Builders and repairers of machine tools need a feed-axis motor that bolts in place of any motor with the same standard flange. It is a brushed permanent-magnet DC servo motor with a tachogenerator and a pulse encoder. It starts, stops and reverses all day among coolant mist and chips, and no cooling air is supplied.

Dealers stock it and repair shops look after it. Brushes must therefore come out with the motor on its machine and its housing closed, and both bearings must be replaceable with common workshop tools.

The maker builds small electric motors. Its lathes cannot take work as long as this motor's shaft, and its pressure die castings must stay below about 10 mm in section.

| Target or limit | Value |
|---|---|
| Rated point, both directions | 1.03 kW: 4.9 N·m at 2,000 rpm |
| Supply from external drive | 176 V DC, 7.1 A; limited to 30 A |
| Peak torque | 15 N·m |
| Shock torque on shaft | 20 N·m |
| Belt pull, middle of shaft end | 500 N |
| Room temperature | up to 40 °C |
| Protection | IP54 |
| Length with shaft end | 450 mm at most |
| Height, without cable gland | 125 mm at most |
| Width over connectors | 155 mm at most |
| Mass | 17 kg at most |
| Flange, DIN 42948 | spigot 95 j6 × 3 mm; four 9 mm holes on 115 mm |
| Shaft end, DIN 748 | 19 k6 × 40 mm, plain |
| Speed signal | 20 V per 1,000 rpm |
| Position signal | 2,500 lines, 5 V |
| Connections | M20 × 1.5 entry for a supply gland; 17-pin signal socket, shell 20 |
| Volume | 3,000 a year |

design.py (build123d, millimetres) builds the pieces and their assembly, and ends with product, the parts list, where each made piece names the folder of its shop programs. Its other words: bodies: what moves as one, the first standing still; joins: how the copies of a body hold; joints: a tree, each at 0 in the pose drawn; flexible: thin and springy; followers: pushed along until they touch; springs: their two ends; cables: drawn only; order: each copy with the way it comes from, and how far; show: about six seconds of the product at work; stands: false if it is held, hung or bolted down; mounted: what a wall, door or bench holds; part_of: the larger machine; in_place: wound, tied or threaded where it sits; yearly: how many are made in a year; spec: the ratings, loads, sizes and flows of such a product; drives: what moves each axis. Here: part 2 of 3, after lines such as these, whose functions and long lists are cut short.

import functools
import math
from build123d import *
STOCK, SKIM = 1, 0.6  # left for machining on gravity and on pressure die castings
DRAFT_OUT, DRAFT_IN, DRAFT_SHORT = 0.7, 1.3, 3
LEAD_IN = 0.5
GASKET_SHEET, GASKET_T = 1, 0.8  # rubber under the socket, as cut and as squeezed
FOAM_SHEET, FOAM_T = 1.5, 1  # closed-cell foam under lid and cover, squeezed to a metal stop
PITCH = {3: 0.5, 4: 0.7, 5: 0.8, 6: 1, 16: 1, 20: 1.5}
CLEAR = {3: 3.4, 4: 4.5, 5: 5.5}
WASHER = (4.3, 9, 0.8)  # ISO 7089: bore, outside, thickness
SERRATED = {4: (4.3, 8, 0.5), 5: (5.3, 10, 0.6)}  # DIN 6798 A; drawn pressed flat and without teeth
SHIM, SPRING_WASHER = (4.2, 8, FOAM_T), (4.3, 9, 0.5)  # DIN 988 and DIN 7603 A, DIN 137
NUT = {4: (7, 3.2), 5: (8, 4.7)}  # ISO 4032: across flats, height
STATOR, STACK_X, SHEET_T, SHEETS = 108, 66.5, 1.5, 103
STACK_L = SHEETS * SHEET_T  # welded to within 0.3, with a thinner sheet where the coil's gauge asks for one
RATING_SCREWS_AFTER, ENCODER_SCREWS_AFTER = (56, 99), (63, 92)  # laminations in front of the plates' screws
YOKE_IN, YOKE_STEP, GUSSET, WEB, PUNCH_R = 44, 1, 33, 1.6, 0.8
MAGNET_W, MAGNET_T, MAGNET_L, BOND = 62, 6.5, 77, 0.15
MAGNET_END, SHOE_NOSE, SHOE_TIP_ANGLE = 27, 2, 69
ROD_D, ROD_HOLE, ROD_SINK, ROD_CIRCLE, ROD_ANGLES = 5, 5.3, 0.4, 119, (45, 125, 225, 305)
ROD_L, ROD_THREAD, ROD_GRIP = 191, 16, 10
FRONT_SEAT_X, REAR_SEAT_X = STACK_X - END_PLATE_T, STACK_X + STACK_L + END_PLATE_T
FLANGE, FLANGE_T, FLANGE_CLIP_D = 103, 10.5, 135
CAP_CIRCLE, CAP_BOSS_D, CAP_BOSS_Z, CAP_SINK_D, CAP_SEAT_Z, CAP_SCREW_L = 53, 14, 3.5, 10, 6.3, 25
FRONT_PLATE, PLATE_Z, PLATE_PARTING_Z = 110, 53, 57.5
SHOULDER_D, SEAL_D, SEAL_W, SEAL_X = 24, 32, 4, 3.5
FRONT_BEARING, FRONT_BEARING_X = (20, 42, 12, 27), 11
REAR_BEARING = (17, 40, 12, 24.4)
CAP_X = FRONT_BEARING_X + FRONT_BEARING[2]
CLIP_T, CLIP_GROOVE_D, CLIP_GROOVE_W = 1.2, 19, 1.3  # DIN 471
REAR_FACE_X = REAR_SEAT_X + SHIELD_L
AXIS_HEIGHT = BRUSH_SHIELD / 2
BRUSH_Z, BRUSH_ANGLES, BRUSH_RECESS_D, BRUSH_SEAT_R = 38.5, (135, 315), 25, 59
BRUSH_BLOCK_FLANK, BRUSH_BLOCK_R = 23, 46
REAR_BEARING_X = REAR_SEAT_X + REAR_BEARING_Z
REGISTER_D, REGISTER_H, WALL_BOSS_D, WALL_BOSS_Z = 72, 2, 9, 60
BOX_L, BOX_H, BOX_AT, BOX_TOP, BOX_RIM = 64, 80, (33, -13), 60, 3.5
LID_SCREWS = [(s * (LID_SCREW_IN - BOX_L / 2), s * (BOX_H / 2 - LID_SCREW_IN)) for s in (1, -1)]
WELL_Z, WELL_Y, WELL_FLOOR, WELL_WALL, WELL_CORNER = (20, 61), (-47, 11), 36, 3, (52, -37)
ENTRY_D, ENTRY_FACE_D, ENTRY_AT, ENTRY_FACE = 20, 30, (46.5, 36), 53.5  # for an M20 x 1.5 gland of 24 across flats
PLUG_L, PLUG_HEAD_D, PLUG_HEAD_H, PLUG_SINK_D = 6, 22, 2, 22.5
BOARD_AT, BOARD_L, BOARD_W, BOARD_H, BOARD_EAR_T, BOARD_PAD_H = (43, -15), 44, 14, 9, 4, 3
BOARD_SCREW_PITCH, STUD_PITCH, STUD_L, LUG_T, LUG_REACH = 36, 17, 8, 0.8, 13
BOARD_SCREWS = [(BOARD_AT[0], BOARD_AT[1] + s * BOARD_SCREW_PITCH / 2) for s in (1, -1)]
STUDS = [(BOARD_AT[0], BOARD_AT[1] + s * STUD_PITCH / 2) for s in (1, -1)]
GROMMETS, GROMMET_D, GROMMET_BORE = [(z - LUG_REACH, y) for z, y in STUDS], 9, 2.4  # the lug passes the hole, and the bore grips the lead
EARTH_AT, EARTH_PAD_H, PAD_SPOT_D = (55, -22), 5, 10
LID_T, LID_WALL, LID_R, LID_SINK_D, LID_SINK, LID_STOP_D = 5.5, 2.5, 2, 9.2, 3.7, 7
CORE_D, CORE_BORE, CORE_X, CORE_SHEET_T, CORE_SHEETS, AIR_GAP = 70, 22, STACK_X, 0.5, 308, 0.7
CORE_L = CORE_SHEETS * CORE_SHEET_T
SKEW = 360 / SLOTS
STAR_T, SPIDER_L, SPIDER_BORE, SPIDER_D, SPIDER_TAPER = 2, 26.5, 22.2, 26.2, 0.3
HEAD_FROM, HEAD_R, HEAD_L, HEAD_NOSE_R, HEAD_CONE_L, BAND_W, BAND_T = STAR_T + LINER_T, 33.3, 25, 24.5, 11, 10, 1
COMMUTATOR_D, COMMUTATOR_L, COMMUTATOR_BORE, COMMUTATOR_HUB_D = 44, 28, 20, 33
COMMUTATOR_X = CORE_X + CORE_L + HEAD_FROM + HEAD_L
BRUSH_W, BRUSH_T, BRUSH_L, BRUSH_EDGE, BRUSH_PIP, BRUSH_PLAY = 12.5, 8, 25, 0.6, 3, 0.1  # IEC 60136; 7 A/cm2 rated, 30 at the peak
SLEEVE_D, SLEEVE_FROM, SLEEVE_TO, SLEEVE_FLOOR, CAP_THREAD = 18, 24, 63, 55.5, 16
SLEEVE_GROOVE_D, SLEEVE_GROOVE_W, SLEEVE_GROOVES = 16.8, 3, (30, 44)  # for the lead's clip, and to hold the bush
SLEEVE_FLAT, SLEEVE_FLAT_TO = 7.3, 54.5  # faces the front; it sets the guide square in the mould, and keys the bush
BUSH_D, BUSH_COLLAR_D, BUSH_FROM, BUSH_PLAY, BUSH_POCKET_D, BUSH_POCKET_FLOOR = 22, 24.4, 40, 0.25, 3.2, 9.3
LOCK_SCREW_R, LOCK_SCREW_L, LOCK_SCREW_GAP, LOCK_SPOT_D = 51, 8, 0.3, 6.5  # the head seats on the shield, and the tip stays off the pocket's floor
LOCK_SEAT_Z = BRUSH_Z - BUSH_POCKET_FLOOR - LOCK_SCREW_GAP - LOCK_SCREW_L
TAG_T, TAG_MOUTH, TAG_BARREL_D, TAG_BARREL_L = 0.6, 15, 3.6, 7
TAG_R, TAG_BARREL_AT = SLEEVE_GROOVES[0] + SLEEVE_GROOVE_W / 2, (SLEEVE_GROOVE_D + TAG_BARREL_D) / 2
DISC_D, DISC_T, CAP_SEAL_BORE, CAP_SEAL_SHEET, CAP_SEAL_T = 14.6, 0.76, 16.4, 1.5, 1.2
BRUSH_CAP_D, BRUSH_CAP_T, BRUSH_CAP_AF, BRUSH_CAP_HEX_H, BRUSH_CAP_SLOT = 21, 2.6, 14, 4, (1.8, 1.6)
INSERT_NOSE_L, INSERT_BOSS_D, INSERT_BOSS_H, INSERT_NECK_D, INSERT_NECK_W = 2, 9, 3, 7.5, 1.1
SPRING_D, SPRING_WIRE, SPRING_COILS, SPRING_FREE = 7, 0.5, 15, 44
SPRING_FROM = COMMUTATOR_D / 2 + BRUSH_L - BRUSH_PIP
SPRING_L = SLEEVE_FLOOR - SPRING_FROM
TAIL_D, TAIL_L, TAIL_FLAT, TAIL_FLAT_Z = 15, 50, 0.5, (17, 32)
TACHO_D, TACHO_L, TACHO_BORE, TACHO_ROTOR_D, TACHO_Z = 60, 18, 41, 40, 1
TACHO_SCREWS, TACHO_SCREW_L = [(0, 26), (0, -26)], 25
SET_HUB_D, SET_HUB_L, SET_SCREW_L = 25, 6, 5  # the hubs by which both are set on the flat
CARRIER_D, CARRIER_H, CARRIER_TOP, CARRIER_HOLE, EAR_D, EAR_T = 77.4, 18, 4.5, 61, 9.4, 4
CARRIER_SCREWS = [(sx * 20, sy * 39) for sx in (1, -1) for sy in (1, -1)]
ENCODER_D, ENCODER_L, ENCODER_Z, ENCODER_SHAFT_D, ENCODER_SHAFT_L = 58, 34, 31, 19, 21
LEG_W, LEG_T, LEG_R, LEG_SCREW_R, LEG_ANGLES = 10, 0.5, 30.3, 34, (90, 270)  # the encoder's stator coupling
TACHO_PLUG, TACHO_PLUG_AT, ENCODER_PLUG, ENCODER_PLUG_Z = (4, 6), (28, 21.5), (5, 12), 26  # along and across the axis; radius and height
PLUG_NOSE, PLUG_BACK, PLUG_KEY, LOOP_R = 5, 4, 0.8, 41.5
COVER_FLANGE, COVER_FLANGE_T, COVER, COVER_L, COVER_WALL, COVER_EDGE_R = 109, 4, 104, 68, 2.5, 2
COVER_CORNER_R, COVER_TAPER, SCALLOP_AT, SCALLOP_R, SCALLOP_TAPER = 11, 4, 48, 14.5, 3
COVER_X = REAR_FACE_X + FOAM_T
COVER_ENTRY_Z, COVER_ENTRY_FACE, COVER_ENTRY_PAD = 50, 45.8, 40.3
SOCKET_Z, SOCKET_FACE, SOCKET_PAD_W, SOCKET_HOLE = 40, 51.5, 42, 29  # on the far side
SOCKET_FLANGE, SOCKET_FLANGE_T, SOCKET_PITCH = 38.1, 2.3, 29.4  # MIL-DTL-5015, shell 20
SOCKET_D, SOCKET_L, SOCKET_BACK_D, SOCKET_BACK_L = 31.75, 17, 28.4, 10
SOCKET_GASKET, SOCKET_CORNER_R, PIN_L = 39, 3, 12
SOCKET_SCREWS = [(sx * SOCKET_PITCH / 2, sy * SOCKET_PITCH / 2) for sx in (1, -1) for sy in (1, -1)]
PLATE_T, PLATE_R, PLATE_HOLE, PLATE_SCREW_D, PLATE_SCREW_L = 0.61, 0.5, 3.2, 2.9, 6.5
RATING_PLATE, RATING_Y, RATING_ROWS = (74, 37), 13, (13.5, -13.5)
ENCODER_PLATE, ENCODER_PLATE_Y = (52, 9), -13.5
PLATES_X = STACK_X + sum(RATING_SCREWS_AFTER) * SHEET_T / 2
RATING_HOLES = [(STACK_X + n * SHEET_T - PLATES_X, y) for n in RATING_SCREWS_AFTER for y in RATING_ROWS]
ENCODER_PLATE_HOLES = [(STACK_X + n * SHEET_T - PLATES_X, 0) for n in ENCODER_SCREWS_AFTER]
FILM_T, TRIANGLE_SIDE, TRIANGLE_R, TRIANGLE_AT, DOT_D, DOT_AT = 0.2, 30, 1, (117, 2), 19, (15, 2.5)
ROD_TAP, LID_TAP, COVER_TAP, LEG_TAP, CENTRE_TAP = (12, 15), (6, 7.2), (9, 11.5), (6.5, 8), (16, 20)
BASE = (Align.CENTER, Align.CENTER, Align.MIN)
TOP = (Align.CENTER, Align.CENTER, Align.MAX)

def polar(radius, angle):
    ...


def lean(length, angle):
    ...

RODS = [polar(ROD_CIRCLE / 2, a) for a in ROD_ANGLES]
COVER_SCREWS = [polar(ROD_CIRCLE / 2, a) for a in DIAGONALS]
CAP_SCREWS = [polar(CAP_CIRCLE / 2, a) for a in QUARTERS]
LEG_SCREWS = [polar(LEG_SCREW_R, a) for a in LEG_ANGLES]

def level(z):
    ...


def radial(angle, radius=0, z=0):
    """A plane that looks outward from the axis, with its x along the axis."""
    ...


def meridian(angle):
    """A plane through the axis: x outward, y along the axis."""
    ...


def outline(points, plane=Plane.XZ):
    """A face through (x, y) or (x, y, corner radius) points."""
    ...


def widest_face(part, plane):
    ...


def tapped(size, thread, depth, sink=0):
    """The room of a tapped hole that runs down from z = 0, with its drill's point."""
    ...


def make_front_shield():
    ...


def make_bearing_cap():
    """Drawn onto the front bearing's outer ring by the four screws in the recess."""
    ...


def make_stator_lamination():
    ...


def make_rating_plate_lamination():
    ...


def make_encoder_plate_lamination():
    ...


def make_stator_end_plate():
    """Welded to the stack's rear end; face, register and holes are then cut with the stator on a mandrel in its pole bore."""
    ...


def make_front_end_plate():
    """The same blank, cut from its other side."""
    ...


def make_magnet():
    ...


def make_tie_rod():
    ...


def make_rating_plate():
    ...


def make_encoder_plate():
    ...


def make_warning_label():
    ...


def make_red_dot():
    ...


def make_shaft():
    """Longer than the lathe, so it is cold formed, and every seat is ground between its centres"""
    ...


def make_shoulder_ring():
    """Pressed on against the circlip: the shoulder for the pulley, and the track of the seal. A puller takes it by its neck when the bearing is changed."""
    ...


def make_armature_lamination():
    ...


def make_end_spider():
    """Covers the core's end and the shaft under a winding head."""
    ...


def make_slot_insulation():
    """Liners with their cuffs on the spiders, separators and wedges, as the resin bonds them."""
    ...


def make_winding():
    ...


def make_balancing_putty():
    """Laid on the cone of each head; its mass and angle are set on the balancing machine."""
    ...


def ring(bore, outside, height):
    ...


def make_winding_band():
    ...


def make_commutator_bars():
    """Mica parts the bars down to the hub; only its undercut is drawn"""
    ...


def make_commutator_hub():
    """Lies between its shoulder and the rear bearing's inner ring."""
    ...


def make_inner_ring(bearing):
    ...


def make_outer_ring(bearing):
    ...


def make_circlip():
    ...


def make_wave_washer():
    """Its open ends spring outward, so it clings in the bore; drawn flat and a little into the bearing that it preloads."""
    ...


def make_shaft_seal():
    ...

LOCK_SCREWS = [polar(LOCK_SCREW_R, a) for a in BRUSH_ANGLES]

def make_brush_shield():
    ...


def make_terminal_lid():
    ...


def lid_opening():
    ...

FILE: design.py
def make_lid_gasket():
    with BuildPart() as gasket:
        with BuildSketch():
            RectangleRounded(BOX_L, BOX_H, LID_R)
            add(outline(lid_opening(), Plane.XY), mode=Mode.SUBTRACT)
            with Locations(*LID_SCREWS):
                Circle(LID_STOP_D / 2, mode=Mode.SUBTRACT)
        extrude(amount=FOAM_SHEET)
    return gasket.part


def make_terminal_board():
    with BuildPart() as board:
        with BuildSketch():
            RectangleRounded(BOARD_W, BOARD_L, 3)
            with GridLocations(0, BOARD_SCREW_PITCH, 1, 2):
                Circle(CLEAR[3] / 2, mode=Mode.SUBTRACT)
        extrude(amount=BOARD_EAR_T)
        Box(BOARD_W, BOARD_SCREW_PITCH - 8, BOARD_H, align=BASE)
        Box(BOARD_W, 2, BOARD_H + STUD_L, align=BASE)
        with GridLocations(0, STUD_PITCH, 1, 2):
            Cylinder(4 / 2, BOARD_H + STUD_L, align=BASE)
    return board.part


def make_cable_lug():
    """A ring lug whose barrel is bent down toward the grommet."""
    with BuildPart() as lug:
        with BuildSketch():
            Circle(4)
            Rectangle(LUG_REACH + 2, 4, align=(Align.MAX, Align.CENTER))
            Circle(WASHER[0] / 2, mode=Mode.SUBTRACT)
        extrude(amount=LUG_T)
        with Locations((-LUG_REACH, 0)):
            Cylinder(1.9, 6, align=TOP)
    return lug.part


def make_grommet():
    bore, seat, rim = GROMMET_BORE / 2, GROMMET_D / 2, GROMMET_D / 2 + 1.2
    with BuildPart() as grommet:
        revolve(outline([(bore, 1.2), (rim, 1.2), (rim, 0), (seat, 0), (seat, -WELL_WALL - 0.3), (seat + 0.5, -WELL_WALL - 0.3), (seat - 0.2, -WELL_WALL - 1.2), (bore, -WELL_WALL - 1.2)]), Axis.Z)
    return grommet.part


def make_blanking_plug():
    with BuildPart() as plug:
        Cylinder(ENTRY_D / 2, PLUG_L, align=TOP)
        Cylinder(PLUG_HEAD_D / 2, PLUG_HEAD_H, align=BASE)
        chamfer(plug.edges().filter_by(GeomType.CIRCLE).sort_by(Axis.Z)[::3], LEAD_IN)
        with Locations((0, 0, PLUG_HEAD_H)):
            Box(2, 13, 2, align=TOP, mode=Mode.SUBTRACT)
    return plug.part


# ======== Brush gear, with z outward from the motor's axis
def make_brush():
    with BuildPart() as brush:
        with Locations((0, 0, SPRING_FROM)):
            Box(BRUSH_W, BRUSH_T, BRUSH_L, align=TOP)
            chamfer(brush.edges().filter_by(Axis.Z), BRUSH_EDGE)
            Cylinder(SPRING_D / 2 - SPRING_WIRE - 0.1, BRUSH_PIP, align=BASE)
        Cylinder(COMMUTATOR_D / 2, BRUSH_W, rotation=(0, 90, 0), mode=Mode.SUBTRACT)
    return brush.part


def make_brush_spring():
    return ring(SPRING_D - 2 * SPRING_WIRE, SPRING_D, SPRING_L)


def sleeve_blank(grooves=SLEEVE_GROOVES):
    """The sleeve's outside, with its flat and its grooves."""
    with BuildPart() as blank:
        with Locations((0, 0, SLEEVE_FROM)):
            Cylinder(SLEEVE_D / 2, SLEEVE_TO - SLEEVE_FROM, align=BASE)
        with Locations((-SLEEVE_FLAT, 0, SLEEVE_FROM)):
            Box(SLEEVE_D, SLEEVE_D, SLEEVE_FLAT_TO - SLEEVE_FROM, align=(Align.MAX, Align.CENTER, Align.MIN), mode=Mode.SUBTRACT)
        for z in grooves:
            with Locations((0, 0, z)):
                add(ring(SLEEVE_GROOVE_D, SLEEVE_D + 1, SLEEVE_GROOVE_W), mode=Mode.SUBTRACT)
    return blank.part


SLEEVE_THREAD_FROM = SLEEVE_FLOOR + 1.6


def make_brush_sleeve():
    with BuildPart() as sleeve:
        add(sleeve_blank())
        with BuildSketch(level(SLEEVE_FROM)):
            RectangleRounded(BRUSH_W + BRUSH_PLAY, BRUSH_T + BRUSH_PLAY, BRUSH_EDGE)
        extrude(amount=SLEEVE_TO - SLEEVE_FROM, mode=Mode.SUBTRACT)
        with Locations((0, 0, SLEEVE_TO)):
            Cylinder((CAP_THREAD - PITCH[CAP_THREAD]) / 2, SLEEVE_TO - SLEEVE_FLOOR, align=TOP, mode=Mode.SUBTRACT)
            Cylinder(CAP_THREAD / 2, SLEEVE_TO - SLEEVE_THREAD_FROM, align=TOP, mode=Mode.SUBTRACT)
    return sleeve.part


def bush_pocket(length):
    with BuildPart(radial(180, BUSH_POCKET_FLOOR, LOCK_SCREW_R)) as pin:
        Cylinder(BUSH_POCKET_D / 2, length, align=BASE)
    return pin.part


def make_holder_bush():
    """Moulded round the sleeve and cemented into the shield; the lock screw's tip stands in a pocket, over a wall of 2, and keeps the brush square."""
    seat, inner = (BUSH_D - BUSH_PLAY) / 2, (BUSH_D - BUSH_PLAY) / 2 - lean(BRUSH_SEAT_R - BRUSH_BLOCK_R, DRAFT_OUT)
    with BuildPart() as bush:
        revolve(outline([(0, BUSH_FROM), (seat - LEAD_IN, BUSH_FROM), (inner, BRUSH_BLOCK_R), (seat, BRUSH_SEAT_R),
                         (BUSH_COLLAR_D / 2, BRUSH_SEAT_R), (BUSH_COLLAR_D / 2 - 0.1, SLEEVE_TO), (0, SLEEVE_TO)]), Axis.Z)
        add([sleeve_blank(), bush_pocket(BUSH_D)], mode=Mode.SUBTRACT)
    return bush.part


def make_holder_clip():
    """Crimped on its lead, and snapped into the sleeve's groove from the front."""
    with BuildPart() as clip:
        with BuildSketch():
            Circle(SLEEVE_GROOVE_D / 2 + TAG_T)
            Rectangle(SLEEVE_D, TAG_MOUTH, align=(Align.MIN, Align.CENTER), mode=Mode.SUBTRACT)
        extrude(amount=SLEEVE_GROOVE_W / 2 - 0.1, both=True)
        with Locations((-TAG_BARREL_AT, 0)):
            Cylinder(TAG_BARREL_D / 2, TAG_BARREL_L, rotation=(90, 0, 0))
        Cylinder(SLEEVE_GROOVE_D / 2, TAG_BARREL_D, mode=Mode.SUBTRACT)
    return clip.part


def make_contact_disc():
    with BuildPart() as disc:
        Cylinder(DISC_D / 2, DISC_T, align=BASE)
    return disc.part


def make_cap_seal():
    return ring(CAP_SEAL_BORE, BRUSH_CAP_D, CAP_SEAL_SHEET)


INSERT_L = SLEEVE_TO + CAP_SEAL_T - SLEEVE_FLOOR - DISC_T


def make_cap_insert():
    """Screws into the sleeve and clamps the contact disc, brass on brass; its boss's knurl is drawn plain"""
    with BuildPart() as insert:
        Cylinder(DISC_D / 2, INSERT_L, align=TOP)
        Cylinder(CAP_THREAD / 2, INSERT_L - INSERT_NOSE_L, align=TOP)
        Cylinder(INSERT_BOSS_D / 2, INSERT_BOSS_H, align=BASE)
        add(ring(INSERT_NECK_D, INSERT_BOSS_D + 1, INSERT_NECK_W), mode=Mode.SUBTRACT)
    return insert.part


def make_brush_cap():
    """Moulded over the insert's boss; it squeezes the seal, and carries no contact force."""
    with BuildPart() as cap:
        revolve(outline([(0, 0), (BRUSH_CAP_D / 2, 0), (BRUSH_CAP_D / 2 - 0.1, BRUSH_CAP_T, 0.8), (0, BRUSH_CAP_T)]), Axis.Z)
        with BuildSketch(level(BRUSH_CAP_T)):
            RegularPolygon(BRUSH_CAP_AF / 2, 6, major_radius=False, rotation=30)
        extrude(amount=BRUSH_CAP_HEX_H, taper=2)
        with BuildSketch(level(BRUSH_CAP_T + BRUSH_CAP_HEX_H)):
            Rectangle(BRUSH_CAP_SLOT[0], BRUSH_CAP_D)
        extrude(amount=-BRUSH_CAP_SLOT[1], taper=3, mode=Mode.SUBTRACT)
        add(make_cap_insert(), mode=Mode.SUBTRACT)
    return cap.part


# ======== Feedback
def make_signal_plug(size):
    """A crimp housing with a key on one side; its nose goes in below z = 0."""
    with BuildPart() as plug:
        with BuildSketch(level(-PLUG_NOSE)):
            Rectangle(*size)
            with Locations((size[0] / 2, 0)):
                Rectangle(2 * PLUG_KEY, 2 * PLUG_KEY)
        extrude(amount=PLUG_NOSE + PLUG_BACK)
    return plug.part


def make_tacho_stator():
    """Field ring, and the brush ring behind it with its socket."""
    with BuildPart() as stator:
        revolve(outline([(TACHO_BORE / 2, 0), (TACHO_D / 2, 0), (TACHO_D / 2, TACHO_L), (14.1, TACHO_L), (14.1, TACHO_L - 4.5), (TACHO_BORE / 2, TACHO_L - 4.5)]), Axis.Z)
        with Locations(*TACHO_SCREWS):
            Hole(CLEAR[3] / 2)
        with Locations(radial(180, *TACHO_PLUG_AT)):
            Box(2 * (TACHO_PLUG_AT[1] - TACHO_L), TACHO_PLUG[1] + 3, PLUG_NOSE + 3, align=TOP)
            add(make_signal_plug(TACHO_PLUG), mode=Mode.SUBTRACT)
    return stator.part


def set_screw_hole(z):
    with BuildPart(radial(0, 0, z)) as hole:
        Cylinder(4 / 2, SET_HUB_D, align=BASE)
    return hole.part


TACHO_SET_Z, ENCODER_SET_Z = TACHO_L + SET_HUB_L / 2, -SET_HUB_L / 2


def make_tacho_armature():
    with BuildPart() as armature:
        with Locations((0, 0, TACHO_Z)):
            for outside, end in ((TACHO_ROTOR_D, TACHO_L - 5.5), (28, TACHO_L), (SET_HUB_D, TACHO_L + SET_HUB_L)):
                add(ring(TAIL_D, outside, end - TACHO_Z))
        add(set_screw_hole(TACHO_SET_Z), mode=Mode.SUBTRACT)
    return armature.part


@functools.cache
def carrier_casting():
    top, inside = CARRIER_H + SKIM, REGISTER_D / 2 - 0.4
    with BuildPart() as casting:
        revolve(outline([(0, -SKIM), (CARRIER_D / 2, -SKIM), (CARRIER_D / 2 - lean(top, 1), top), (0, top)]), Axis.Z)
        for x, y in CARRIER_SCREWS:
            with BuildSketch(level(-SKIM)):
                with PolarLocations(math.hypot(x, y) - 4, 1, math.degrees(math.atan2(y, x))):
                    SlotCenterToCenter(8, EAR_D)
            extrude(amount=EAR_T + SKIM, taper=DRAFT_SHORT)
        revolve(outline([(0, -SKIM), (inside, -SKIM), (inside - lean(CARRIER_H, DRAFT_IN), CARRIER_H - CARRIER_TOP, 1), (CARRIER_HOLE / 2 + 0.3, CARRIER_H - CARRIER_TOP),
                         (CARRIER_HOLE / 2, top), (0, top)]), Axis.Z, mode=Mode.SUBTRACT)
    return casting.part


CARRIER_BORE = [(REGISTER_D / 2 + LEAD_IN, 0), (REGISTER_D / 2, LEAD_IN), (REGISTER_D / 2, REGISTER_H + 1)]


def make_encoder_carrier():
    """Stands round the tacho, and takes the legs of the encoder's stator coupling."""
    with BuildPart() as carrier:
        add(carrier_casting())
        Cylinder(COVER / 2, CARRIER_H, align=BASE, mode=Mode.INTERSECT)
        revolve(outline([(0, 0), *CARRIER_BORE, (0, REGISTER_H + 1)]), Axis.Z, mode=Mode.SUBTRACT)
        with Locations(*CARRIER_SCREWS):
            Cylinder(CLEAR[4] / 2, EAR_T, align=BASE, mode=Mode.SUBTRACT)
        with Locations(*[(*p, CARRIER_H) for p in LEG_SCREWS]):
            add(tapped(3, *LEG_TAP), mode=Mode.SUBTRACT)
    return carrier.part


def make_encoder_body():
    """Rides on its hollow shaft; two legs of spring sheet keep it from turning, and give to the shaft's run-out and growth."""
    outside, bore, foot = ENCODER_D / 2, ENCODER_SHAFT_D / 2 + 0.05, CARRIER_H - ENCODER_Z
    leg = [(outside - 9, 0), (LEG_R, 0), (LEG_R, foot + LEG_T), (LEG_SCREW_R + 3.5, foot + LEG_T), (LEG_SCREW_R + 3.5, foot), (LEG_R - LEG_T, foot), (LEG_R - LEG_T, -LEG_T), (outside - 9, -LEG_T)]
    with BuildPart() as body:
        revolve(outline([(SET_HUB_D / 2 + 1, 0), (outside, 0), (outside, ENCODER_L, 1.5), (0, ENCODER_L),
                         (0, ENCODER_SHAFT_L + 0.1), (bore, ENCODER_SHAFT_L + 0.1), (bore, 0.5), (SET_HUB_D / 2 + 1, 0.5)]), Axis.Z)
        for angle in LEG_ANGLES:
            extrude(outline(leg, meridian(angle)), amount=LEG_W / 2, both=True)
        with Locations(*[(*p, foot) for p in LEG_SCREWS]):
            Cylinder(CLEAR[3] / 2, LEG_T, align=BASE, mode=Mode.SUBTRACT)
        with Locations(radial(180, outside, ENCODER_PLUG_Z)):
            add(make_signal_plug(ENCODER_PLUG), mode=Mode.SUBTRACT)
    return body.part


def make_encoder_shaft():
    with BuildPart() as shaft:
        add(ring(TAIL_D, ENCODER_SHAFT_D, ENCODER_SHAFT_L))
        with Locations((0, 0, -SET_HUB_L)):
            add(ring(TAIL_D, SET_HUB_D, SET_HUB_L))
        add(set_screw_hole(ENCODER_SET_Z), mode=Mode.SUBTRACT)
    return shaft.part


# ======== Rear cover
def cover_body(wall, start):
    """The cover's outside, or with a wall its inside: a square with four scalloped corners."""
    height = COVER_L - wall - start
    with BuildPart() as body:
        with BuildSketch(level(start)):
            Rectangle(COVER - 2 * wall, COVER - 2 * wall)
        extrude(amount=height, taper=COVER_TAPER)
        with Locations((0, 0, start)), GridLocations(2 * SCALLOP_AT, 2 * SCALLOP_AT, 2, 2):
            Cone(SCALLOP_R + wall, SCALLOP_R + wall + lean(height, SCALLOP_TAPER), height, align=BASE, mode=Mode.SUBTRACT)
        fillet([e for e in body.edges() if e.bounding_box().size.Z > height / 2], COVER_EDGE_R)
        fillet(body.edges().group_by(Axis.Z)[-1], 1)
    return body.part


def cover_pins():
    """The drafted pins that core the socket's hole and the entry, from inside the cover outward."""
    pins = []
    for angle, start, z, d in ((0, SOCKET_FACE - 7, SOCKET_Z, SOCKET_HOLE), (90, COVER_ENTRY_PAD - 1, COVER_ENTRY_Z, ENTRY_D - PITCH[ENTRY_D])):
        with BuildPart(radial(angle, start, z)) as pin:
            Cone(d / 2 - SKIM - lean(PIN_L, DRAFT_SHORT), d / 2 - SKIM, PIN_L, align=BASE)
        pins.append(pin.part)
    return pins


@functools.cache
def cover_casting():
    with BuildPart() as casting:
        with BuildSketch(level(-SKIM)):
            RectangleRounded(COVER_FLANGE, COVER_FLANGE, COVER_CORNER_R)
        extrude(amount=COVER_FLANGE_T + SKIM, taper=DRAFT_SHORT)
        add(cover_body(0, 0))
        with BuildSketch(level(COVER_FLANGE_T)):  # pad for the socket
            with Locations((SOCKET_FACE + 1.4, 0)):
                RectangleRounded(9, SOCKET_PAD_W + 2, 2, align=(Align.MAX, Align.CENTER))
        extrude(amount=SOCKET_Z + SOCKET_PAD_W / 2 - COVER_FLANGE_T, taper=DRAFT_OUT + 0.2)
        fillet(widest_face(casting, level(COVER_FLANGE_T)).inner_wires().edges(), 0.8)
        add(cover_body(COVER_WALL, -SKIM), mode=Mode.SUBTRACT)
        end, start = COVER_L - COVER_WALL / 2, COVER_ENTRY_Z - ENTRY_D / 2 - 3
        for z, width in ((end, ENTRY_D + 8), (start, ENTRY_D + 6)):  # pad for the entry's thread
            with BuildSketch(level(z)):
                with Locations((0, COVER_ENTRY_PAD + lean(end - z, DRAFT_IN))):
                    RectangleRounded(width, (COVER - COVER_WALL) / 2 - lean(z, COVER_TAPER) - COVER_ENTRY_PAD - lean(end - z, DRAFT_IN), 1, align=(Align.CENTER, Align.MIN))
        loft()
        add(cover_pins(), mode=Mode.SUBTRACT)
    return casting.part


def make_rear_cover():
    with BuildPart() as cover:
        add(cover_casting())
        Box(COVER_FLANGE + 2, COVER_FLANGE + 2, 1, align=TOP, mode=Mode.SUBTRACT)
        with Locations(*COVER_SCREWS):
            Cylinder(CLEAR[4] / 2, COVER_FLANGE_T, align=BASE, mode=Mode.SUBTRACT)
        with Locations(radial(90, COVER_ENTRY_FACE, COVER_ENTRY_Z)):
            Cylinder(PLUG_SINK_D / 2, 5, align=BASE, mode=Mode.SUBTRACT)
            Cylinder(ENTRY_D / 2, 8, align=TOP, mode=Mode.SUBTRACT)
        with Locations(radial(0, SOCKET_FACE, SOCKET_Z)):
            Box(SOCKET_PAD_W + 2, SOCKET_PAD_W + 4, 2, align=BASE, mode=Mode.SUBTRACT)
            Cylinder(SOCKET_HOLE / 2, 10, align=TOP, mode=Mode.SUBTRACT)
            with Locations(*SOCKET_SCREWS):
                Cylinder(3 / 2, 10, align=TOP, mode=Mode.SUBTRACT)
    return cover.part


def cover_gasket_opening():
    side, cut = COVER / 2 - COVER_WALL, SCALLOP_AT - SCALLOP_R - COVER_WALL
    quarter = [(side, cut, 2), (cut + 8, cut, 8), (cut, cut + 8, 8), (cut, side, 2)]
    return [(x * c - y * s, x * s + y * c, r) for c, s in ((1, 0), (0, 1), (-1, 0), (0, -1)) for x, y, r in quarter]


def make_cover_gasket():
    with BuildPart() as gasket:
        with BuildSketch():
            RectangleRounded(COVER_FLANGE, COVER_FLANGE, COVER_CORNER_R)
            add(outline(cover_gasket_opening(), Plane.XY), mode=Mode.SUBTRACT)
            with Locations(*COVER_SCREWS):
                Circle(SHIM[1] / 2, mode=Mode.SUBTRACT)
        extrude(amount=FOAM_SHEET)
    return gasket.part


def socket_flange(size, thickness):
    with BuildPart() as flange:
        with BuildSketch():
            RectangleRounded(size, size, SOCKET_CORNER_R)
            with Locations(*SOCKET_SCREWS):
                Circle(PLATE_HOLE / 2, mode=Mode.SUBTRACT)
        extrude(amount=thickness)
    return flange.part


def make_socket_gasket():
    with BuildPart() as gasket:
        add(socket_flange(SOCKET_GASKET, GASKET_SHEET))
        Hole(SOCKET_HOLE / 2)
    return gasket.part


def make_signal_socket():
    floor, bore = SOCKET_FLANGE_T + 3, SOCKET_D / 2 - 1.8
    with BuildPart() as socket:
        add(socket_flange(SOCKET_FLANGE, SOCKET_FLANGE_T))
        Cylinder(SOCKET_BACK_D / 2, SOCKET_BACK_L, align=TOP)
        Cylinder(SOCKET_D / 2, SOCKET_FLANGE_T + SOCKET_L, align=BASE)
        with Locations(*[(0, 0, SOCKET_L - 1.4 * k) for k in range(7)]):
            add(ring(SOCKET_D - 1, SOCKET_D + 1, 0.6), mode=Mode.SUBTRACT)
        with Locations((0, 0, floor)):
            Cylinder(bore, SOCKET_L, align=BASE, mode=Mode.SUBTRACT)
            with Locations((0, 0), *[polar(5, 72 * k) for k in range(5)], *[polar(10, 360 / 11 * k) for k in range(11)]):
                Cylinder(0.8, 8, align=BASE)
            with Locations((-bore, 0)):
                Box(2.4, 2, SOCKET_L - 3, align=BASE)  # key
    return socket.part


# ======== Fasteners
def shank(size, length):
    with BuildPart() as part:
        Cylinder(size / 2, length, align=TOP)
        chamfer(part.edges().sort_by(Axis.Z)[0], 0.12 * size)
    return part.part


def make_cap_screw(size, length):
    head, key = {3: (5.5, 2.5), 4: (7, 3)}[size]
    with BuildPart() as screw:
        Cylinder(head / 2, size, align=BASE)
        chamfer(screw.edges().sort_by(Axis.Z)[-1], size / 10)
        add(shank(size, length))
        with BuildSketch(level(size)):
            RegularPolygon(key / 2, 6, major_radius=False)
        extrude(amount=-0.55 * size, mode=Mode.SUBTRACT)
    return screw.part


def make_pan_screw(size, length, slotted=False):
    head, height = (8, 3.1) if size == 4 else (5.6, 1.8 if slotted else 2.4)
    with BuildPart() as screw:
        Cylinder(head / 2, height, align=BASE)
        fillet(screw.edges().sort_by(Axis.Z)[-1], 0.55 * height)
        add(shank(size, length))
        with Locations((0, 0, height)):
            if slotted:
                Box(0.8, head, 0.8, align=TOP, mode=Mode.SUBTRACT)
            else:
                Box(0.22 * size, 1.1 * size, 0.5 * size, align=TOP, mode=Mode.SUBTRACT)
                Box(1.1 * size, 0.22 * size, 0.5 * size, align=TOP, mode=Mode.SUBTRACT)
    return screw.part


def make_set_screw(size, length):
    with BuildPart() as screw:
        add(shank(size, length))
        with BuildSketch():
            RegularPolygon(size / 4, 6, major_radius=False)
        extrude(amount=-size / 2, mode=Mode.SUBTRACT)
    return screw.part


def make_nut(size):
    flats, height = NUT[size]
    with BuildPart() as nut:
        with BuildSketch():
            RegularPolygon(flats / 2, 6, major_radius=False)
        extrude(amount=height)
        revolve(outline([(size / 2, 0), (flats / 2, 0), (flats * 0.6, flats / 14), (flats * 0.6, height - flats / 14), (flats / 2, height), (size / 2, height)]), Axis.Z, mode=Mode.INTERSECT)
    return nut.part


# ======== Places
def on_axis(x, at=(0, 0), turn=0):
    """z toward the rear."""
    return Location(Plane((x, at[0], AXIS_HEIGHT + at[1]), x_dir=(0, 1, 0), z_dir=(1, 0, 0))) * Rot(0, 0, turn)


def facing_front(x, at, turn=0):
    return on_axis(x, at, turn) * Rot(180, 0, 0)


def outward(x, angle, radius, at=(0, 0), turn=0):
    """z away from the axis, x toward the rear."""
    return on_axis(x) * Location(radial(angle, radius)) * Pos(*at) * Rot(0, 0, turn)


def in_box(distance, at, turn=0):
    return outward(REAR_SEAT_X, 180, distance, at, turn)


def on_brush(angle, radius=0, turn=0):
    return outward(REAR_SEAT_X + BRUSH_Z, angle, radius, turn=turn)


def on_socket(radius, at=(0, 0), turn=0):
    return outward(COVER_X + SOCKET_Z, 0, radius, at, turn)


RATING_SHEETS, ENCODER_SHEETS = ([k for n in after for k in (n - 1, n)] for after in (RATING_SCREWS_AFTER, ENCODER_SCREWS_AFTER))
PLAIN_SHEETS = [k for k in range(SHEETS) if k not in RATING_SHEETS + ENCODER_SHEETS]
MAGNET_ROWS = [(90, 1), (180, -1), (270, 1), (0, -1)]  # the wall, and the way along it to its pole
MAGNET_X = [STACK_X + STACK_L / 2 - MAGNET_L - BOND, STACK_X + STACK_L / 2 + BOND]
MAGNET_AT = (YOKE_IN - BOND - MAGNET_T / 2, MAGNET_W / 2 - MAGNET_END + 0.2)
BOARD_FOOT = WELL_FLOOR + BOARD_PAD_H
LUG_SEAT = BOARD_FOOT + BOARD_H
LID_SEAT = BOX_TOP + FOAM_T
SOCKET_SEAT = SOCKET_FACE + GASKET_T
ENCODER_X = REAR_FACE_X + ENCODER_Z
SQUEEZE, FOAM_SQUEEZE = (GASKET_SHEET - GASKET_T) / 2, (FOAM_SHEET - FOAM_T) / 2

if __name__ == "__main__":
    sheet, core_sheet, magnet = make_stator_lamination(), make_armature_lamination(), make_magnet()
    rating_sheet, encoder_sheet = make_rating_plate_lamination(), make_encoder_plate_lamination()
    rod, spider, band, putty, plug = make_tie_rod(), make_end_spider(), make_winding_band(), make_balancing_putty(), make_blanking_plug()

    sleeve, bush, holder_clip, brush, spring = make_brush_sleeve(), make_holder_bush(), make_holder_clip(), make_brush(), make_brush_spring()
    disc, cap_seal, cap_insert, brush_cap = make_contact_disc(), make_cap_seal(), make_cap_insert(), make_brush_cap()
    lug, grommet, plate_screw = make_cable_lug(), make_grommet(), make_pan_screw(PLATE_SCREW_D, PLATE_SCREW_L, slotted=True)
    washer4, shim, spring_washer = ring(*WASHER), ring(*SHIM), ring(*SPRING_WASHER)
    assembly = Compound(children=[
        on_axis(0) * make_front_shield(),  # Front shield-1
        on_axis(SEAL_X) * make_shaft_seal(),  # Shaft seal-1
        on_axis(FRONT_BEARING_X) * make_outer_ring(FRONT_BEARING),  # Front bearing outer ring-1
        on_axis(CAP_X) * make_bearing_cap(),  # Bearing cap-1
        *[facing_front(CAP_SEAT_Z, p) * shim for p in CAP_SCREWS],  # Cap washer
        *[facing_front(CAP_SEAT_Z - SHIM[2], p) * make_cap_screw(4, CAP_SCREW_L) for p in CAP_SCREWS],  # Cap screw
        outward(DOT_AT[0], 90, FLANGE / 2, (0, DOT_AT[1])) * make_red_dot(),  # Red dot-1

        on_axis(STACK_X) * make_front_end_plate(),  # Front end plate-1
        on_axis(STACK_X + STACK_L) * make_stator_end_plate(),  # Stator end plate-1
        *[on_axis(STACK_X + k * SHEET_T) * sheet for k in PLAIN_SHEETS],  # Stator lamination
        *[on_axis(STACK_X + k * SHEET_T) * rating_sheet for k in RATING_SHEETS],  # Rating plate lamination
        *[on_axis(STACK_X + k * SHEET_T) * encoder_sheet for k in ENCODER_SHEETS],  # Encoder plate lamination
        *[on_axis(x, turn=wall) * Pos(MAGNET_AT[0], way * MAGNET_AT[1]) * magnet for x in MAGNET_X for wall, way in MAGNET_ROWS],  # Magnet
        *[on_axis(REAR_SEAT_X + ROD_GRIP - ROD_L, p) * rod for p in RODS],  # Tie rod
        *[facing_front(PLATE_Z, p) * ring(*SERRATED[5]) for p in RODS],  # Rod washer
        *[facing_front(PLATE_Z - SERRATED[5][2], p, 15) * make_nut(5) for p in RODS],  # Rod nut
        outward(PLATES_X, 180, STATOR / 2, (0, RATING_Y)) * make_rating_plate(),  # Rating plate-1
        outward(PLATES_X, 180, STATOR / 2, (0, ENCODER_PLATE_Y)) * make_encoder_plate(),  # Encoder plate-1
        *[outward(PLATES_X, 180, STATOR / 2 + PLATE_T, (x, RATING_Y + y)) * plate_screw for x, y in RATING_HOLES],  # Plate screw
        *[outward(PLATES_X, 180, STATOR / 2 + PLATE_T, (x, ENCODER_PLATE_Y)) * plate_screw for x, _ in ENCODER_PLATE_HOLES],  # Plate screw
        outward(0, 180, STATOR / 2, TRIANGLE_AT) * make_warning_label(),  # Warning label-1

        on_axis(0) * make_shaft(),  # Shaft-1
        on_axis(0) * make_shoulder_ring(),  # Shoulder ring-1
        on_axis(FRONT_BEARING_X - CLIP_T) * make_circlip(),  # Circlip-1
        on_axis(FRONT_BEARING_X) * make_inner_ring(FRONT_BEARING),  # Front bearing inner ring-1
        facing_front(CORE_X, (0, 0), -SKEW * STAR_T / 2 / CORE_L) * spider,  # End spider-1
        on_axis(CORE_X + CORE_L, turn=SKEW * (1 + STAR_T / 2 / CORE_L)) * spider,  # End spider-2
        *[on_axis(CORE_X + k * CORE_SHEET_T, turn=SKEW * (k + 0.5) / CORE_SHEETS) * core_sheet for k in range(CORE_SHEETS)],  # Armature lamination
        on_axis(CORE_X) * make_slot_insulation(),  # Slot insulation-1
        on_axis(CORE_X) * make_winding(),  # Winding-1
        *[on_axis(x) * band for x in (CORE_X - HEAD_FROM - 1 - BAND_W, CORE_X + CORE_L + HEAD_FROM + 1)],  # Winding band
        *[place * putty for place in (facing_front(CORE_X - HEAD_FROM, (0, 0)), on_axis(CORE_X + CORE_L + HEAD_FROM))],  # Balancing putty
        on_axis(COMMUTATOR_X) * make_commutator_hub(),  # Commutator hub-1
        on_axis(COMMUTATOR_X) * make_commutator_bars(),  # Commutator bars-1
        on_axis(REAR_BEARING_X) * make_inner_ring(REAR_BEARING),  # Rear bearing inner ring-1

        on_axis(REAR_SEAT_X) * make_brush_shield(),  # Brush shield-1
        on_axis(REAR_BEARING_X) * make_outer_ring(REAR_BEARING),  # Rear bearing outer ring-1
        on_axis(REAR_BEARING_X + REAR_BEARING[2] - 0.2) * make_wave_washer(),  # Wave washer-1
        *[on_brush(a) * sleeve for a in BRUSH_ANGLES],  # Brush sleeve
        *[on_brush(a) * bush for a in BRUSH_ANGLES],  # Holder bush
        *[facing_front(REAR_SEAT_X + LOCK_SEAT_Z, p) * make_cap_screw(3, LOCK_SCREW_L) for p in LOCK_SCREWS],  # Holder lock screw
        *[on_brush(a, TAG_R) * holder_clip for a in BRUSH_ANGLES],  # Holder clip
        *[on_brush(a) * brush for a in BRUSH_ANGLES],  # Brush
        *[on_brush(a, SPRING_FROM) * spring for a in BRUSH_ANGLES],  # Brush spring
        *[on_brush(a, SLEEVE_FLOOR) * disc for a in BRUSH_ANGLES],  # Contact disc
        *[on_brush(a, SLEEVE_TO - (CAP_SEAL_SHEET - CAP_SEAL_T) / 2) * cap_seal for a in BRUSH_ANGLES],  # Cap seal
        *[on_brush(a, SLEEVE_TO + CAP_SEAL_T) * cap_insert for a in BRUSH_ANGLES],  # Cap insert
        *[on_brush(a, SLEEVE_TO + CAP_SEAL_T) * brush_cap for a in BRUSH_ANGLES],  # Brush cap

        in_box(BOARD_FOOT, BOARD_AT) * make_terminal_board(),  # Terminal board-1
        *[in_box(BOARD_FOOT + BOARD_EAR_T, p) * make_pan_screw(3, 10) for p in BOARD_SCREWS],  # Board screw
        *[in_box(WELL_FLOOR, p) * grommet for p in GROMMETS],  # Grommet
        *[in_box(LUG_SEAT, p) * lug for p in STUDS],  # Cable lug
        *[in_box(LUG_SEAT + LUG_T, p) * washer4 for p in STUDS],  # Terminal washer
        *[in_box(LUG_SEAT + LUG_T + WASHER[2], p) * spring_washer for p in STUDS],  # Terminal spring washer
        *[in_box(LUG_SEAT + LUG_T + WASHER[2] + SPRING_WASHER[2], p) * make_nut(4) for p in STUDS],  # Terminal nut
        in_box(WELL_FLOOR + EARTH_PAD_H, EARTH_AT) * washer4,  # Earth washer-1
        in_box(WELL_FLOOR + EARTH_PAD_H + WASHER[2], EARTH_AT) * spring_washer,  # Earth spring washer-1
        in_box(WELL_FLOOR + EARTH_PAD_H + WASHER[2] + SPRING_WASHER[2], EARTH_AT) * make_pan_screw(4, 8),  # Earth screw-1
        in_box(BOX_TOP - FOAM_SQUEEZE, BOX_AT) * make_lid_gasket(),  # Lid gasket-1
        in_box(LID_SEAT, BOX_AT) * make_terminal_lid(),  # Terminal lid-1
        *[in_box(LID_SEAT + LID_T - LID_SINK, BOX_AT) * Pos(*p) * ring(*SERRATED[4]) for p in LID_SCREWS],  # Lid washer
        *[in_box(LID_SEAT + LID_T - LID_SINK + SERRATED[4][2], BOX_AT) * Pos(*p) * make_pan_screw(4, 8) for p in LID_SCREWS],  # Lid screw
        outward(REAR_SEAT_X + ENTRY_AT[1], 270, ENTRY_FACE, (0, ENTRY_AT[0])) * plug,  # Blanking plug-1

        on_axis(REAR_FACE_X) * make_tacho_armature(),  # Tacho armature-1
        on_axis(REAR_FACE_X) * make_tacho_stator(),  # Tacho stator-1
        *[on_axis(REAR_FACE_X + TACHO_L, p) * make_cap_screw(3, TACHO_SCREW_L) for p in TACHO_SCREWS],  # Tacho screw
        *[outward(x, 0, TAIL_D / 2 - TAIL_FLAT + SET_SCREW_L) * make_set_screw(4, SET_SCREW_L) for x in (REAR_FACE_X + TACHO_SET_Z, ENCODER_X + ENCODER_SET_Z)],  # Hub screw
        on_axis(REAR_FACE_X) * make_encoder_carrier(),  # Encoder carrier-1
        *[on_axis(REAR_FACE_X + EAR_T, p) * make_cap_screw(4, 12) for p in CARRIER_SCREWS],  # Carrier screw
        on_axis(ENCODER_X) * make_encoder_body(),  # Encoder body-1
        on_axis(ENCODER_X) * make_encoder_shaft(),  # Encoder shaft-1
        *[on_axis(REAR_FACE_X + CARRIER_H + LEG_T, p) * make_cap_screw(3, 6) for p in LEG_SCREWS],  # Encoder screw
        outward(REAR_FACE_X + TACHO_PLUG_AT[1], 180, TACHO_PLUG_AT[0]) * make_signal_plug(TACHO_PLUG),  # Tacho plug-1
        outward(ENCODER_X + ENCODER_PLUG_Z, 180, ENCODER_D / 2) * make_signal_plug(ENCODER_PLUG),  # Encoder plug-1

        on_axis(REAR_FACE_X - FOAM_SQUEEZE) * make_cover_gasket(),  # Cover gasket-1
        *[on_axis(REAR_FACE_X, p) * shim for p in COVER_SCREWS],  # Cover spacer
        on_axis(COVER_X) * make_rear_cover(),  # Rear cover-1
        *[on_axis(COVER_X + COVER_FLANGE_T, p) * make_cap_screw(4, 12) for p in COVER_SCREWS],  # Cover screw
        outward(COVER_X + COVER_ENTRY_Z, 90, COVER_ENTRY_FACE) * plug,  # Blanking plug-2
        on_socket(SOCKET_FACE - SQUEEZE) * make_socket_gasket(),  # Socket gasket-1
        on_socket(SOCKET_SEAT) * make_signal_socket(),  # Signal socket-1
        *[on_socket(SOCKET_SEAT + SOCKET_FLANGE_T, p) * make_pan_screw(3, 8, slotted=True) for p in SOCKET_SCREWS],  # Socket screw
    ])


def copies(name, count):
    return [f"{name}-{k + 1}" for k in range(count)]


def put(names, way, travel):
    return {"put": [names] if isinstance(names, str) else names, "from": way, "travel": travel}


def thread(male, size, start, end):
    return {"male": male, "d": size, "pitch": PITCH[size], "from": list(start), "to": list(end)}


def made(name, material, finish, **more):
    return {name: {"folder": name.lower().replace(" ", "_"), "material": material, "finish": finish, **more}}


def spot(radius, angle, x):
    y, z = polar(radius, angle)
    return [x, y, AXIS_HEIGHT + z]


def at(x, y, z):
    return ["frame", [x, y, AXIS_HEIGHT + z]]


def heading(angle):
    return [0, *polar(1, angle)]


def barrel_end(angle, side):
    """Where a lead enters its holder clip, and the way that it runs there."""
    x, y, z = spot(TAG_R, angle, BRUSH_X - TAG_BARREL_AT)
    across = polar(side * TAG_BARREL_L / 2, angle + 90)
    return ["frame", [x, y + across[0], z + across[1]], heading(angle - side * 90)]


def loop(x):
    """From the near side round under the encoder, and up to the socket."""
    return [*[["frame", spot(LOOP_R, a, x), heading(a + 90)] for a in (195, 230, 270)], ["frame", spot(LOOP_R - 3, 310, x), heading(50)], ["frame", spot(LOOP_R - 7, 344, x), heading(85)]]


FRONT, REAR, UP, DOWN, NEAR, FAR = [-1, 0, 0], [1, 0, 0], [0, 0, 1], [0, 0, -1], [0, -1, 0], [0, 1, 0]
BLACK = "#1d1c20 paint"
BRUSH_X = REAR_SEAT_X + BRUSH_Z
CORE = copies("Armature lamination", CORE_SHEETS)
STACK = [name for _, name in sorted([*zip(PLAIN_SHEETS, copies("Stator lamination", SHEETS)), *zip(RATING_SHEETS, copies("Rating plate lamination", 4)),
                                     *zip(ENCODER_SHEETS, copies("Encoder plate lamination", 4))])]
STATOR_PACK = ["Front end plate-1", *STACK, "Stator end plate-1"]
TACHO = "hollow-shaft DC tachogenerator, 20 V per 1000 rpm, bore 15"
ENCODER = "incremental motor encoder 58 with hollow shaft 15 and stator coupling, 2500 lines, 5 V 0.1 A, to 120 C"
COMMUTATOR = "moulded commutator with steel bush, 50 bars, 44 x 28, bore 20, class H"
LEAD_X = REAR_SEAT_X + GROMMETS[0][0]
SOCKET_BACK = SOCKET_SEAT - SOCKET_BACK_L

product = {
    "name": "Permanent-magnet DC servo motor 1HU3056",
    "yearly": 3000,
    "pieces": {
        # The flange and the corner posts are too thick for a pressure die, so both shields are gravity die cast
        **made("Front shield", "aluminium A356", BLACK),  # flange face and recess are masked and stay bare
        **made("Brush shield", "aluminium A356", BLACK, threads=[thread(False, ROD_D, (*p, 0), (*p, ROD_TAP[0])) for p in RODS]),
        **made("Terminal lid", "aluminium A380", BLACK),
        **made("Rear cover", "aluminium A380", BLACK),
        **made("Encoder carrier", "aluminium A380", "aluminium"),
        **made("Bearing cap", "free-cutting steel 11SMnPb30", "zinc steel"),
        **made("Stator lamination", "steel DC01", BLACK),
        **made("Rating plate lamination", "steel DC01", BLACK),
        **made("Encoder plate lamination", "steel DC01", BLACK),
        **made("Front end plate", "mild steel S235", BLACK),
        **made("Stator end plate", "mild steel S235", BLACK),
        **made("Tie rod", "steel C45", "zinc steel", threads=[thread(True, ROD_D, (0, 0, z), (0, 0, z + ROD_THREAD)) for z in (0, ROD_L - ROD_THREAD)]),
        **made("Shaft", "steel C45", "steel"),
        **made("Shoulder ring", "steel C45", "steel"),
        **made("Armature lamination", "electrical steel M400-50A", "steel"),
        **made("End spider", "PPS-GF40", "#8a6a3c plastic"),
        **made("Brush sleeve", "brass C360", "brass", threads=[thread(False, CAP_THREAD, (0, 0, SLEEVE_TO), (0, 0, SLEEVE_THREAD_FROM))]),
        **made("Holder bush", "bakelite", "#3a2418 plastic"),
        **made("Cap insert", "brass C360", "brass", threads=[thread(True, CAP_THREAD, (0, 0, 0), (0, 0, INSERT_NOSE_L - INSERT_L))]),
        **made("Brush cap", "bakelite", "#26252a plastic"),
        **made("Brush spring", "stainless steel 304", "stainless steel"),
        **made("Contact disc", "brass C260", "brass"),
        **made("Cap seal", "rubber FKM", "black rubber"),
        **made("Lid gasket", "foam", "black rubber"),  # closed-cell EPDM, as is the cover's
        **made("Cover gasket", "foam", "black rubber"),
        **made("Socket gasket", "rubber NBR", "black rubber"),
        **made("Rating plate", "aluminium 5052-H32", "aluminium"),
        **made("Encoder plate", "aluminium 5052-H32", "aluminium"),
        **made("Warning label", "PET", "#f2dc12 plastic"),
        **made("Red dot", "PET", "#f0403c plastic"),
        "Magnet": {"bought": "ferrite magnet block 77 x 62 x 6.5, ground to 0.1, Br 0.43 T, HcJ 390 kA/m", "material": "ferrite", "finish": "#44464a plastic", "grams": 152},
        # The wire is bought and wound here, in two parallel paths of 1.9 ohm together when cold and 2.9 at 165 C; its 50 coils are one solid
        "Winding": {"bought": "enamelled copper wire 0.85 mm class H, 250 m, wound as a 176 V 7.1 A armature", "material": "copper", "finish": "copper", "grams": 1270},
        "Slot insulation": {"bought": "cuffed aramid slot liners, separators and wedges, class H", "material": "aramid paper", "finish": "#e6d8b0 plastic", "grams": 50, "flexible": True},
        "Winding band": {"bought": "resin-glass banding tape 10 mm, class H", "material": "glass tape", "finish": "#d9cf9c plastic", "grams": 4},
        "Balancing putty": {"bought": "filled epoxy balancing putty, class H", "material": "epoxy", "finish": "#3f6f9a plastic", "grams": 1.7},
        "Commutator bars": {"bought": COMMUTATOR, "material": "copper", "finish": "copper", "grams": 155},
        "Commutator hub": {"bought": COMMUTATOR, "material": "bakelite", "finish": "#4a2c1a plastic", "grams": 29},
        "Brush": {"bought": "electrographite brush 8 x 12.5 x 25 with braid, 12 A, 35 A peak", "material": "graphite", "finish": "#2e2e30 plastic", "grams": 4.5},
        "Holder clip": {"bought": "snap-on crimp terminal for an 18 mm cartridge brush holder, 1.5 mm2", "material": "phosphor bronze", "finish": "tin", "grams": 1.1, "flexible": True},
        "Front bearing inner ring": {"bought": "BEARING 6004"},  # 2RS, C3, seals for 180 C
        "Front bearing outer ring": {"bought": "BEARING 6004"},
        "Rear bearing inner ring": {"bought": "BEARING 6203"},  # 2RS, C3, seals for 180 C
        "Rear bearing outer ring": {"bought": "BEARING 6203"},
        "Circlip": {"bought": "circlip DIN 471 20 x 1.2", "material": "spring steel", "finish": "blackened steel", "grams": 1.3, "flexible": True},
        "Wave washer": {"bought": "split wave spring for a 40 bore, 34 x 40 x 0.4, 4 waves, free height 3.5, 120 N at 1.5", "material": "spring steel", "finish": "blackened steel", "grams": 1.1, "flexible": True},
        "Shaft seal": {"bought": "rotary shaft seal 24 x 32 x 4, FKM", "material": "rubber FKM", "finish": "#3b3330 rubber", "grams": 3},
        "Tacho stator": {"bought": TACHO, "material": "steel", "finish": "zinc steel", "grams": 150},
        "Tacho armature": {"bought": TACHO, "material": "steel", "finish": "copper", "grams": 100, "threads": [thread(False, 4, (TAIL_D / 2, 0, TACHO_SET_Z), (SET_HUB_D / 2, 0, TACHO_SET_Z))]},
        "Encoder body": {"bought": ENCODER, "material": "aluminium", "finish": "aluminium", "grams": 210},
        "Encoder shaft": {"bought": ENCODER, "material": "stainless steel", "finish": "stainless steel", "grams": 32,
                          "threads": [thread(False, 4, (TAIL_D / 2, 0, ENCODER_SET_Z), (SET_HUB_D / 2, 0, ENCODER_SET_Z))]},
        "Tacho plug": {"bought": "keyed crimp housing, 2 ways, 2 mm pitch", "material": "PA6", "finish": "#ece8dc plastic", "grams": 0.2},
        "Encoder plug": {"bought": "keyed crimp housing, 2 x 5 ways, 2 mm pitch", "material": "PA6", "finish": "#ece8dc plastic", "grams": 0.6},
        "Signal socket": {"bought": "circular connector MS3102 20-29P, 17 pins, keyed", "material": "aluminium", "finish": "zinc steel", "grams": 32},
        "Terminal board": {"bought": "terminal board, two M4 studs, 500 V 32 A", "material": "bakelite", "finish": "#4a2c1a plastic", "grams": 12,
                           "threads": [thread(True, 4, (0, s * STUD_PITCH / 2, BOARD_H), (0, s * STUD_PITCH / 2, BOARD_H + STUD_L)) for s in (1, -1)]},
        "Cable lug": {"bought": "angled ring terminal M4 for 1.5 mm2", "material": "copper", "finish": "tin", "grams": 1},
        "Grommet": {"bought": "peroxide-cured EPDM grommet for a 9 hole and a 2.4 lead, to 150 C", "material": "rubber EPDM", "finish": "black rubber", "grams": 0.5},
        "Blanking plug": {"bought": "slotted blanking plug M20 x 1.5, head 22, with captive O-ring", "material": "brass", "finish": "nickel", "grams": 20, "threads": [thread(True, ENTRY_D, (0, 0, 0), (0, 0, -PLUG_L))]},
        "Plate screw": {"bought": "slotted tapping screw ISO 1481 ST2.9 x 6.5", "material": "steel", "finish": "zinc steel", "grams": 0.6,
                        "threads": [{"male": True, "d": PLATE_SCREW_D, "pitch": -1.1, "from": [0, 0, 0], "to": [0, 0, -PLATE_SCREW_L]}]},
        "Socket screw": {"bought": "slotted pan screw ISO 1580 M3 x 8", "material": "steel", "finish": "blackened steel", "grams": 0.7, "threads": [thread(True, 3, (0, 0, 0), (0, 0, -8))]},
        "Cap screw": {"bought": f"ISO4762 M4x{CAP_SCREW_L}", "finish": "zinc steel"},
        "Cap washer": {"bought": "copper sealing washer DIN 7603 A 4 x 8 x 1", "material": "copper", "finish": "copper", "grams": 0.3},
        "Rod nut": {"bought": "ISO4032 M5", "finish": "blackened steel"},
        "Rod washer": {"bought": "serrated lock washer DIN 6798 A 5.3", "material": "spring steel", "finish": "blackened steel", "grams": 0.3},
        "Holder lock screw": {"bought": f"ISO4762 M3x{LOCK_SCREW_L}"},
        "Board screw": {"bought": "ISO7045 M3x10"},
        "Terminal washer": {"bought": "ISO7089 M4", "finish": "brass"},
        "Terminal spring washer": {"bought": "DIN137 M4"},
        "Earth spring washer": {"bought": "DIN137 M4"},
        "Terminal nut": {"bought": "ISO4032 M4", "finish": "brass"},
        "Earth washer": {"bought": "ISO7089 M4"},
        "Earth screw": {"bought": "ISO7045 M4x8"},
        "Lid washer": {"bought": "serrated lock washer DIN 6798 A 4.3", "material": "spring steel", "finish": "blackened steel", "grams": 0.15},
        "Lid screw": {"bought": "ISO7045 M4x8", "finish": "blackened steel"},
        "Tacho screw": {"bought": f"ISO4762 M3x{TACHO_SCREW_L}"},
        "Hub screw": {"bought": f"ISO4026 M4x{SET_SCREW_L}"},
        "Carrier screw": {"bought": "ISO4762 M4x12"},
        "Encoder screw": {"bought": "ISO4762 M3x6"},
        "Cover spacer": {"bought": "shim ring DIN 988 4 x 8 x 1", "material": "steel", "finish": "steel", "grams": 0.3},
        "Cover screw": {"bought": "ISO4762 M4x12", "finish": "blackened steel"},
    },
    "bodies": {
        "frame": ["Front shield-1"],
        "rotor": ["Shaft-1", "Shoulder ring-1", "Circlip-1", "Front bearing inner ring-1", "Rear bearing inner ring-1", *CORE, *copies("End spider", 2), "Slot insulation-1", "Winding-1",
                  *copies("Winding band", 2), *copies("Balancing putty", 2), "Commutator hub-1", "Commutator bars-1", "Tacho armature-1", "Encoder shaft-1", *copies("Hub screw", 2)],
        "upper brush": ["Brush-1"],
        "lower brush": ["Brush-2"],
    },
    # The seats between stator and shields are bare metal, and take sealant only in the groove outside them. Tie rods, set screws and
    # every screw without a spring or lock washer take thread lock, which also seals the socket's four screws; neither is listed as a join
    # Sealant, glues and greases are free of siloxanes, whose vapour wears the brushes of a shut motor.
    "joins": [
        *[[a, b, "weld"] for a, b in zip(STATOR_PACK, STATOR_PACK[1:])],  # one TIG seam along the top, from plate to plate, and one along the bottom
        *[[f"Magnet-{k + 1}", STACK[SHEETS // 4 if k < 4 else 3 * SHEETS // 4], "glue"] for k in range(8)],
        ["Warning label-1", "Stator lamination-34", "glue"], ["Red dot-1", "Front shield-1", "glue"],
        ["Shaft seal-1", "Front shield-1", "press"],
        *[[a, b, "glue"] for a, b in zip(CORE, CORE[1:])],  # the strip's bonding varnish, baked with the pack on a skewing mandrel
        *[[name, "Shaft-1", "press"] for name in (*CORE, "Commutator hub-1", "Front bearing inner ring-1", "Rear bearing inner ring-1", "Shoulder ring-1")],
        ["End spider-1", CORE[0], "glue"], ["End spider-2", CORE[-1], "glue"], ["Slot insulation-1", CORE[0], "glue"], ["Winding-1", "Slot insulation-1", "glue"],  # impregnating resin
        ["Winding-1", "Commutator bars-1", "solder"],  # with a solder that melts at 300 C
        *[[name, "Winding-1", "glue"] for name in (*copies("Winding band", 2), *copies("Balancing putty", 2))],
        *[[f"{outer}-{k}", f"{inner}-{k}", "overmould"] for outer, inner in (("Holder bush", "Brush sleeve"), ("Brush cap", "Cap insert")) for k in (1, 2)],
        *[[f"Holder clip-{k}", f"Brush sleeve-{k}", "snap"] for k in (1, 2)],
        ["Wave washer-1", "Brush shield-1", "press"],
        *[[name, "Brush shield-1", "glue"] for name in copies("Holder bush", 2)],  # the cement seals the seat
        ["Tacho plug-1", "Tacho stator-1", "press"], ["Encoder plug-1", "Encoder body-1", "press"],  # held by their contacts and a friction latch
        *[[name, "Brush shield-1", "snap"] for name in copies("Grommet", 2)],
    ],
    "joints": [
        {"name": "shaft", "type": "hinge", "on": "frame", "moves": "rotor", "at": [0, 0, AXIS_HEIGHT], "axis": REAR},
        # New brushes are drawn, which can only lift; wearing to 10 mm they slide 15 further in
        *[{"name": name, "type": "slide", "on": "frame", "moves": name, "at": spot(SPRING_FROM, a, BRUSH_X), "axis": heading(a), "range": [0, 2]}
          for name, a in zip(("upper brush", "lower brush"), BRUSH_ANGLES)],
    ],
    "followers": [{"joint": name, "between": [f"Brush-{k}", "Commutator bars-1"], "toward": -1} for k, name in ((1, "upper brush"), (2, "lower brush"))],
    "springs": [{"copy": f"Brush spring-{k + 1}", "from": [name, spot(SPRING_FROM, a, BRUSH_X)], "to": ["frame", spot(SLEEVE_FLOOR, a, BRUSH_X)]}
                for k, (name, a) in enumerate(zip(("upper brush", "lower brush"), BRUSH_ANGLES))],
    # Warm, 1000 conductors in 4.5 mWb give 4.9 N m at 7.1 A after friction; at the drive's limit of 30 A the iron saturates, and 3.1 mWb give 15 N m.
    # The rated point loses 220 W: in a room at 40 C the housing comes to 105 C and the winding to 165, under class H's 180.
    "drives": [{"joint": "shaft", "by": ["Magnet-1", "Winding-1"], "rated": 4.9, "peak": 15, "speed": 12000, "brake": False}],
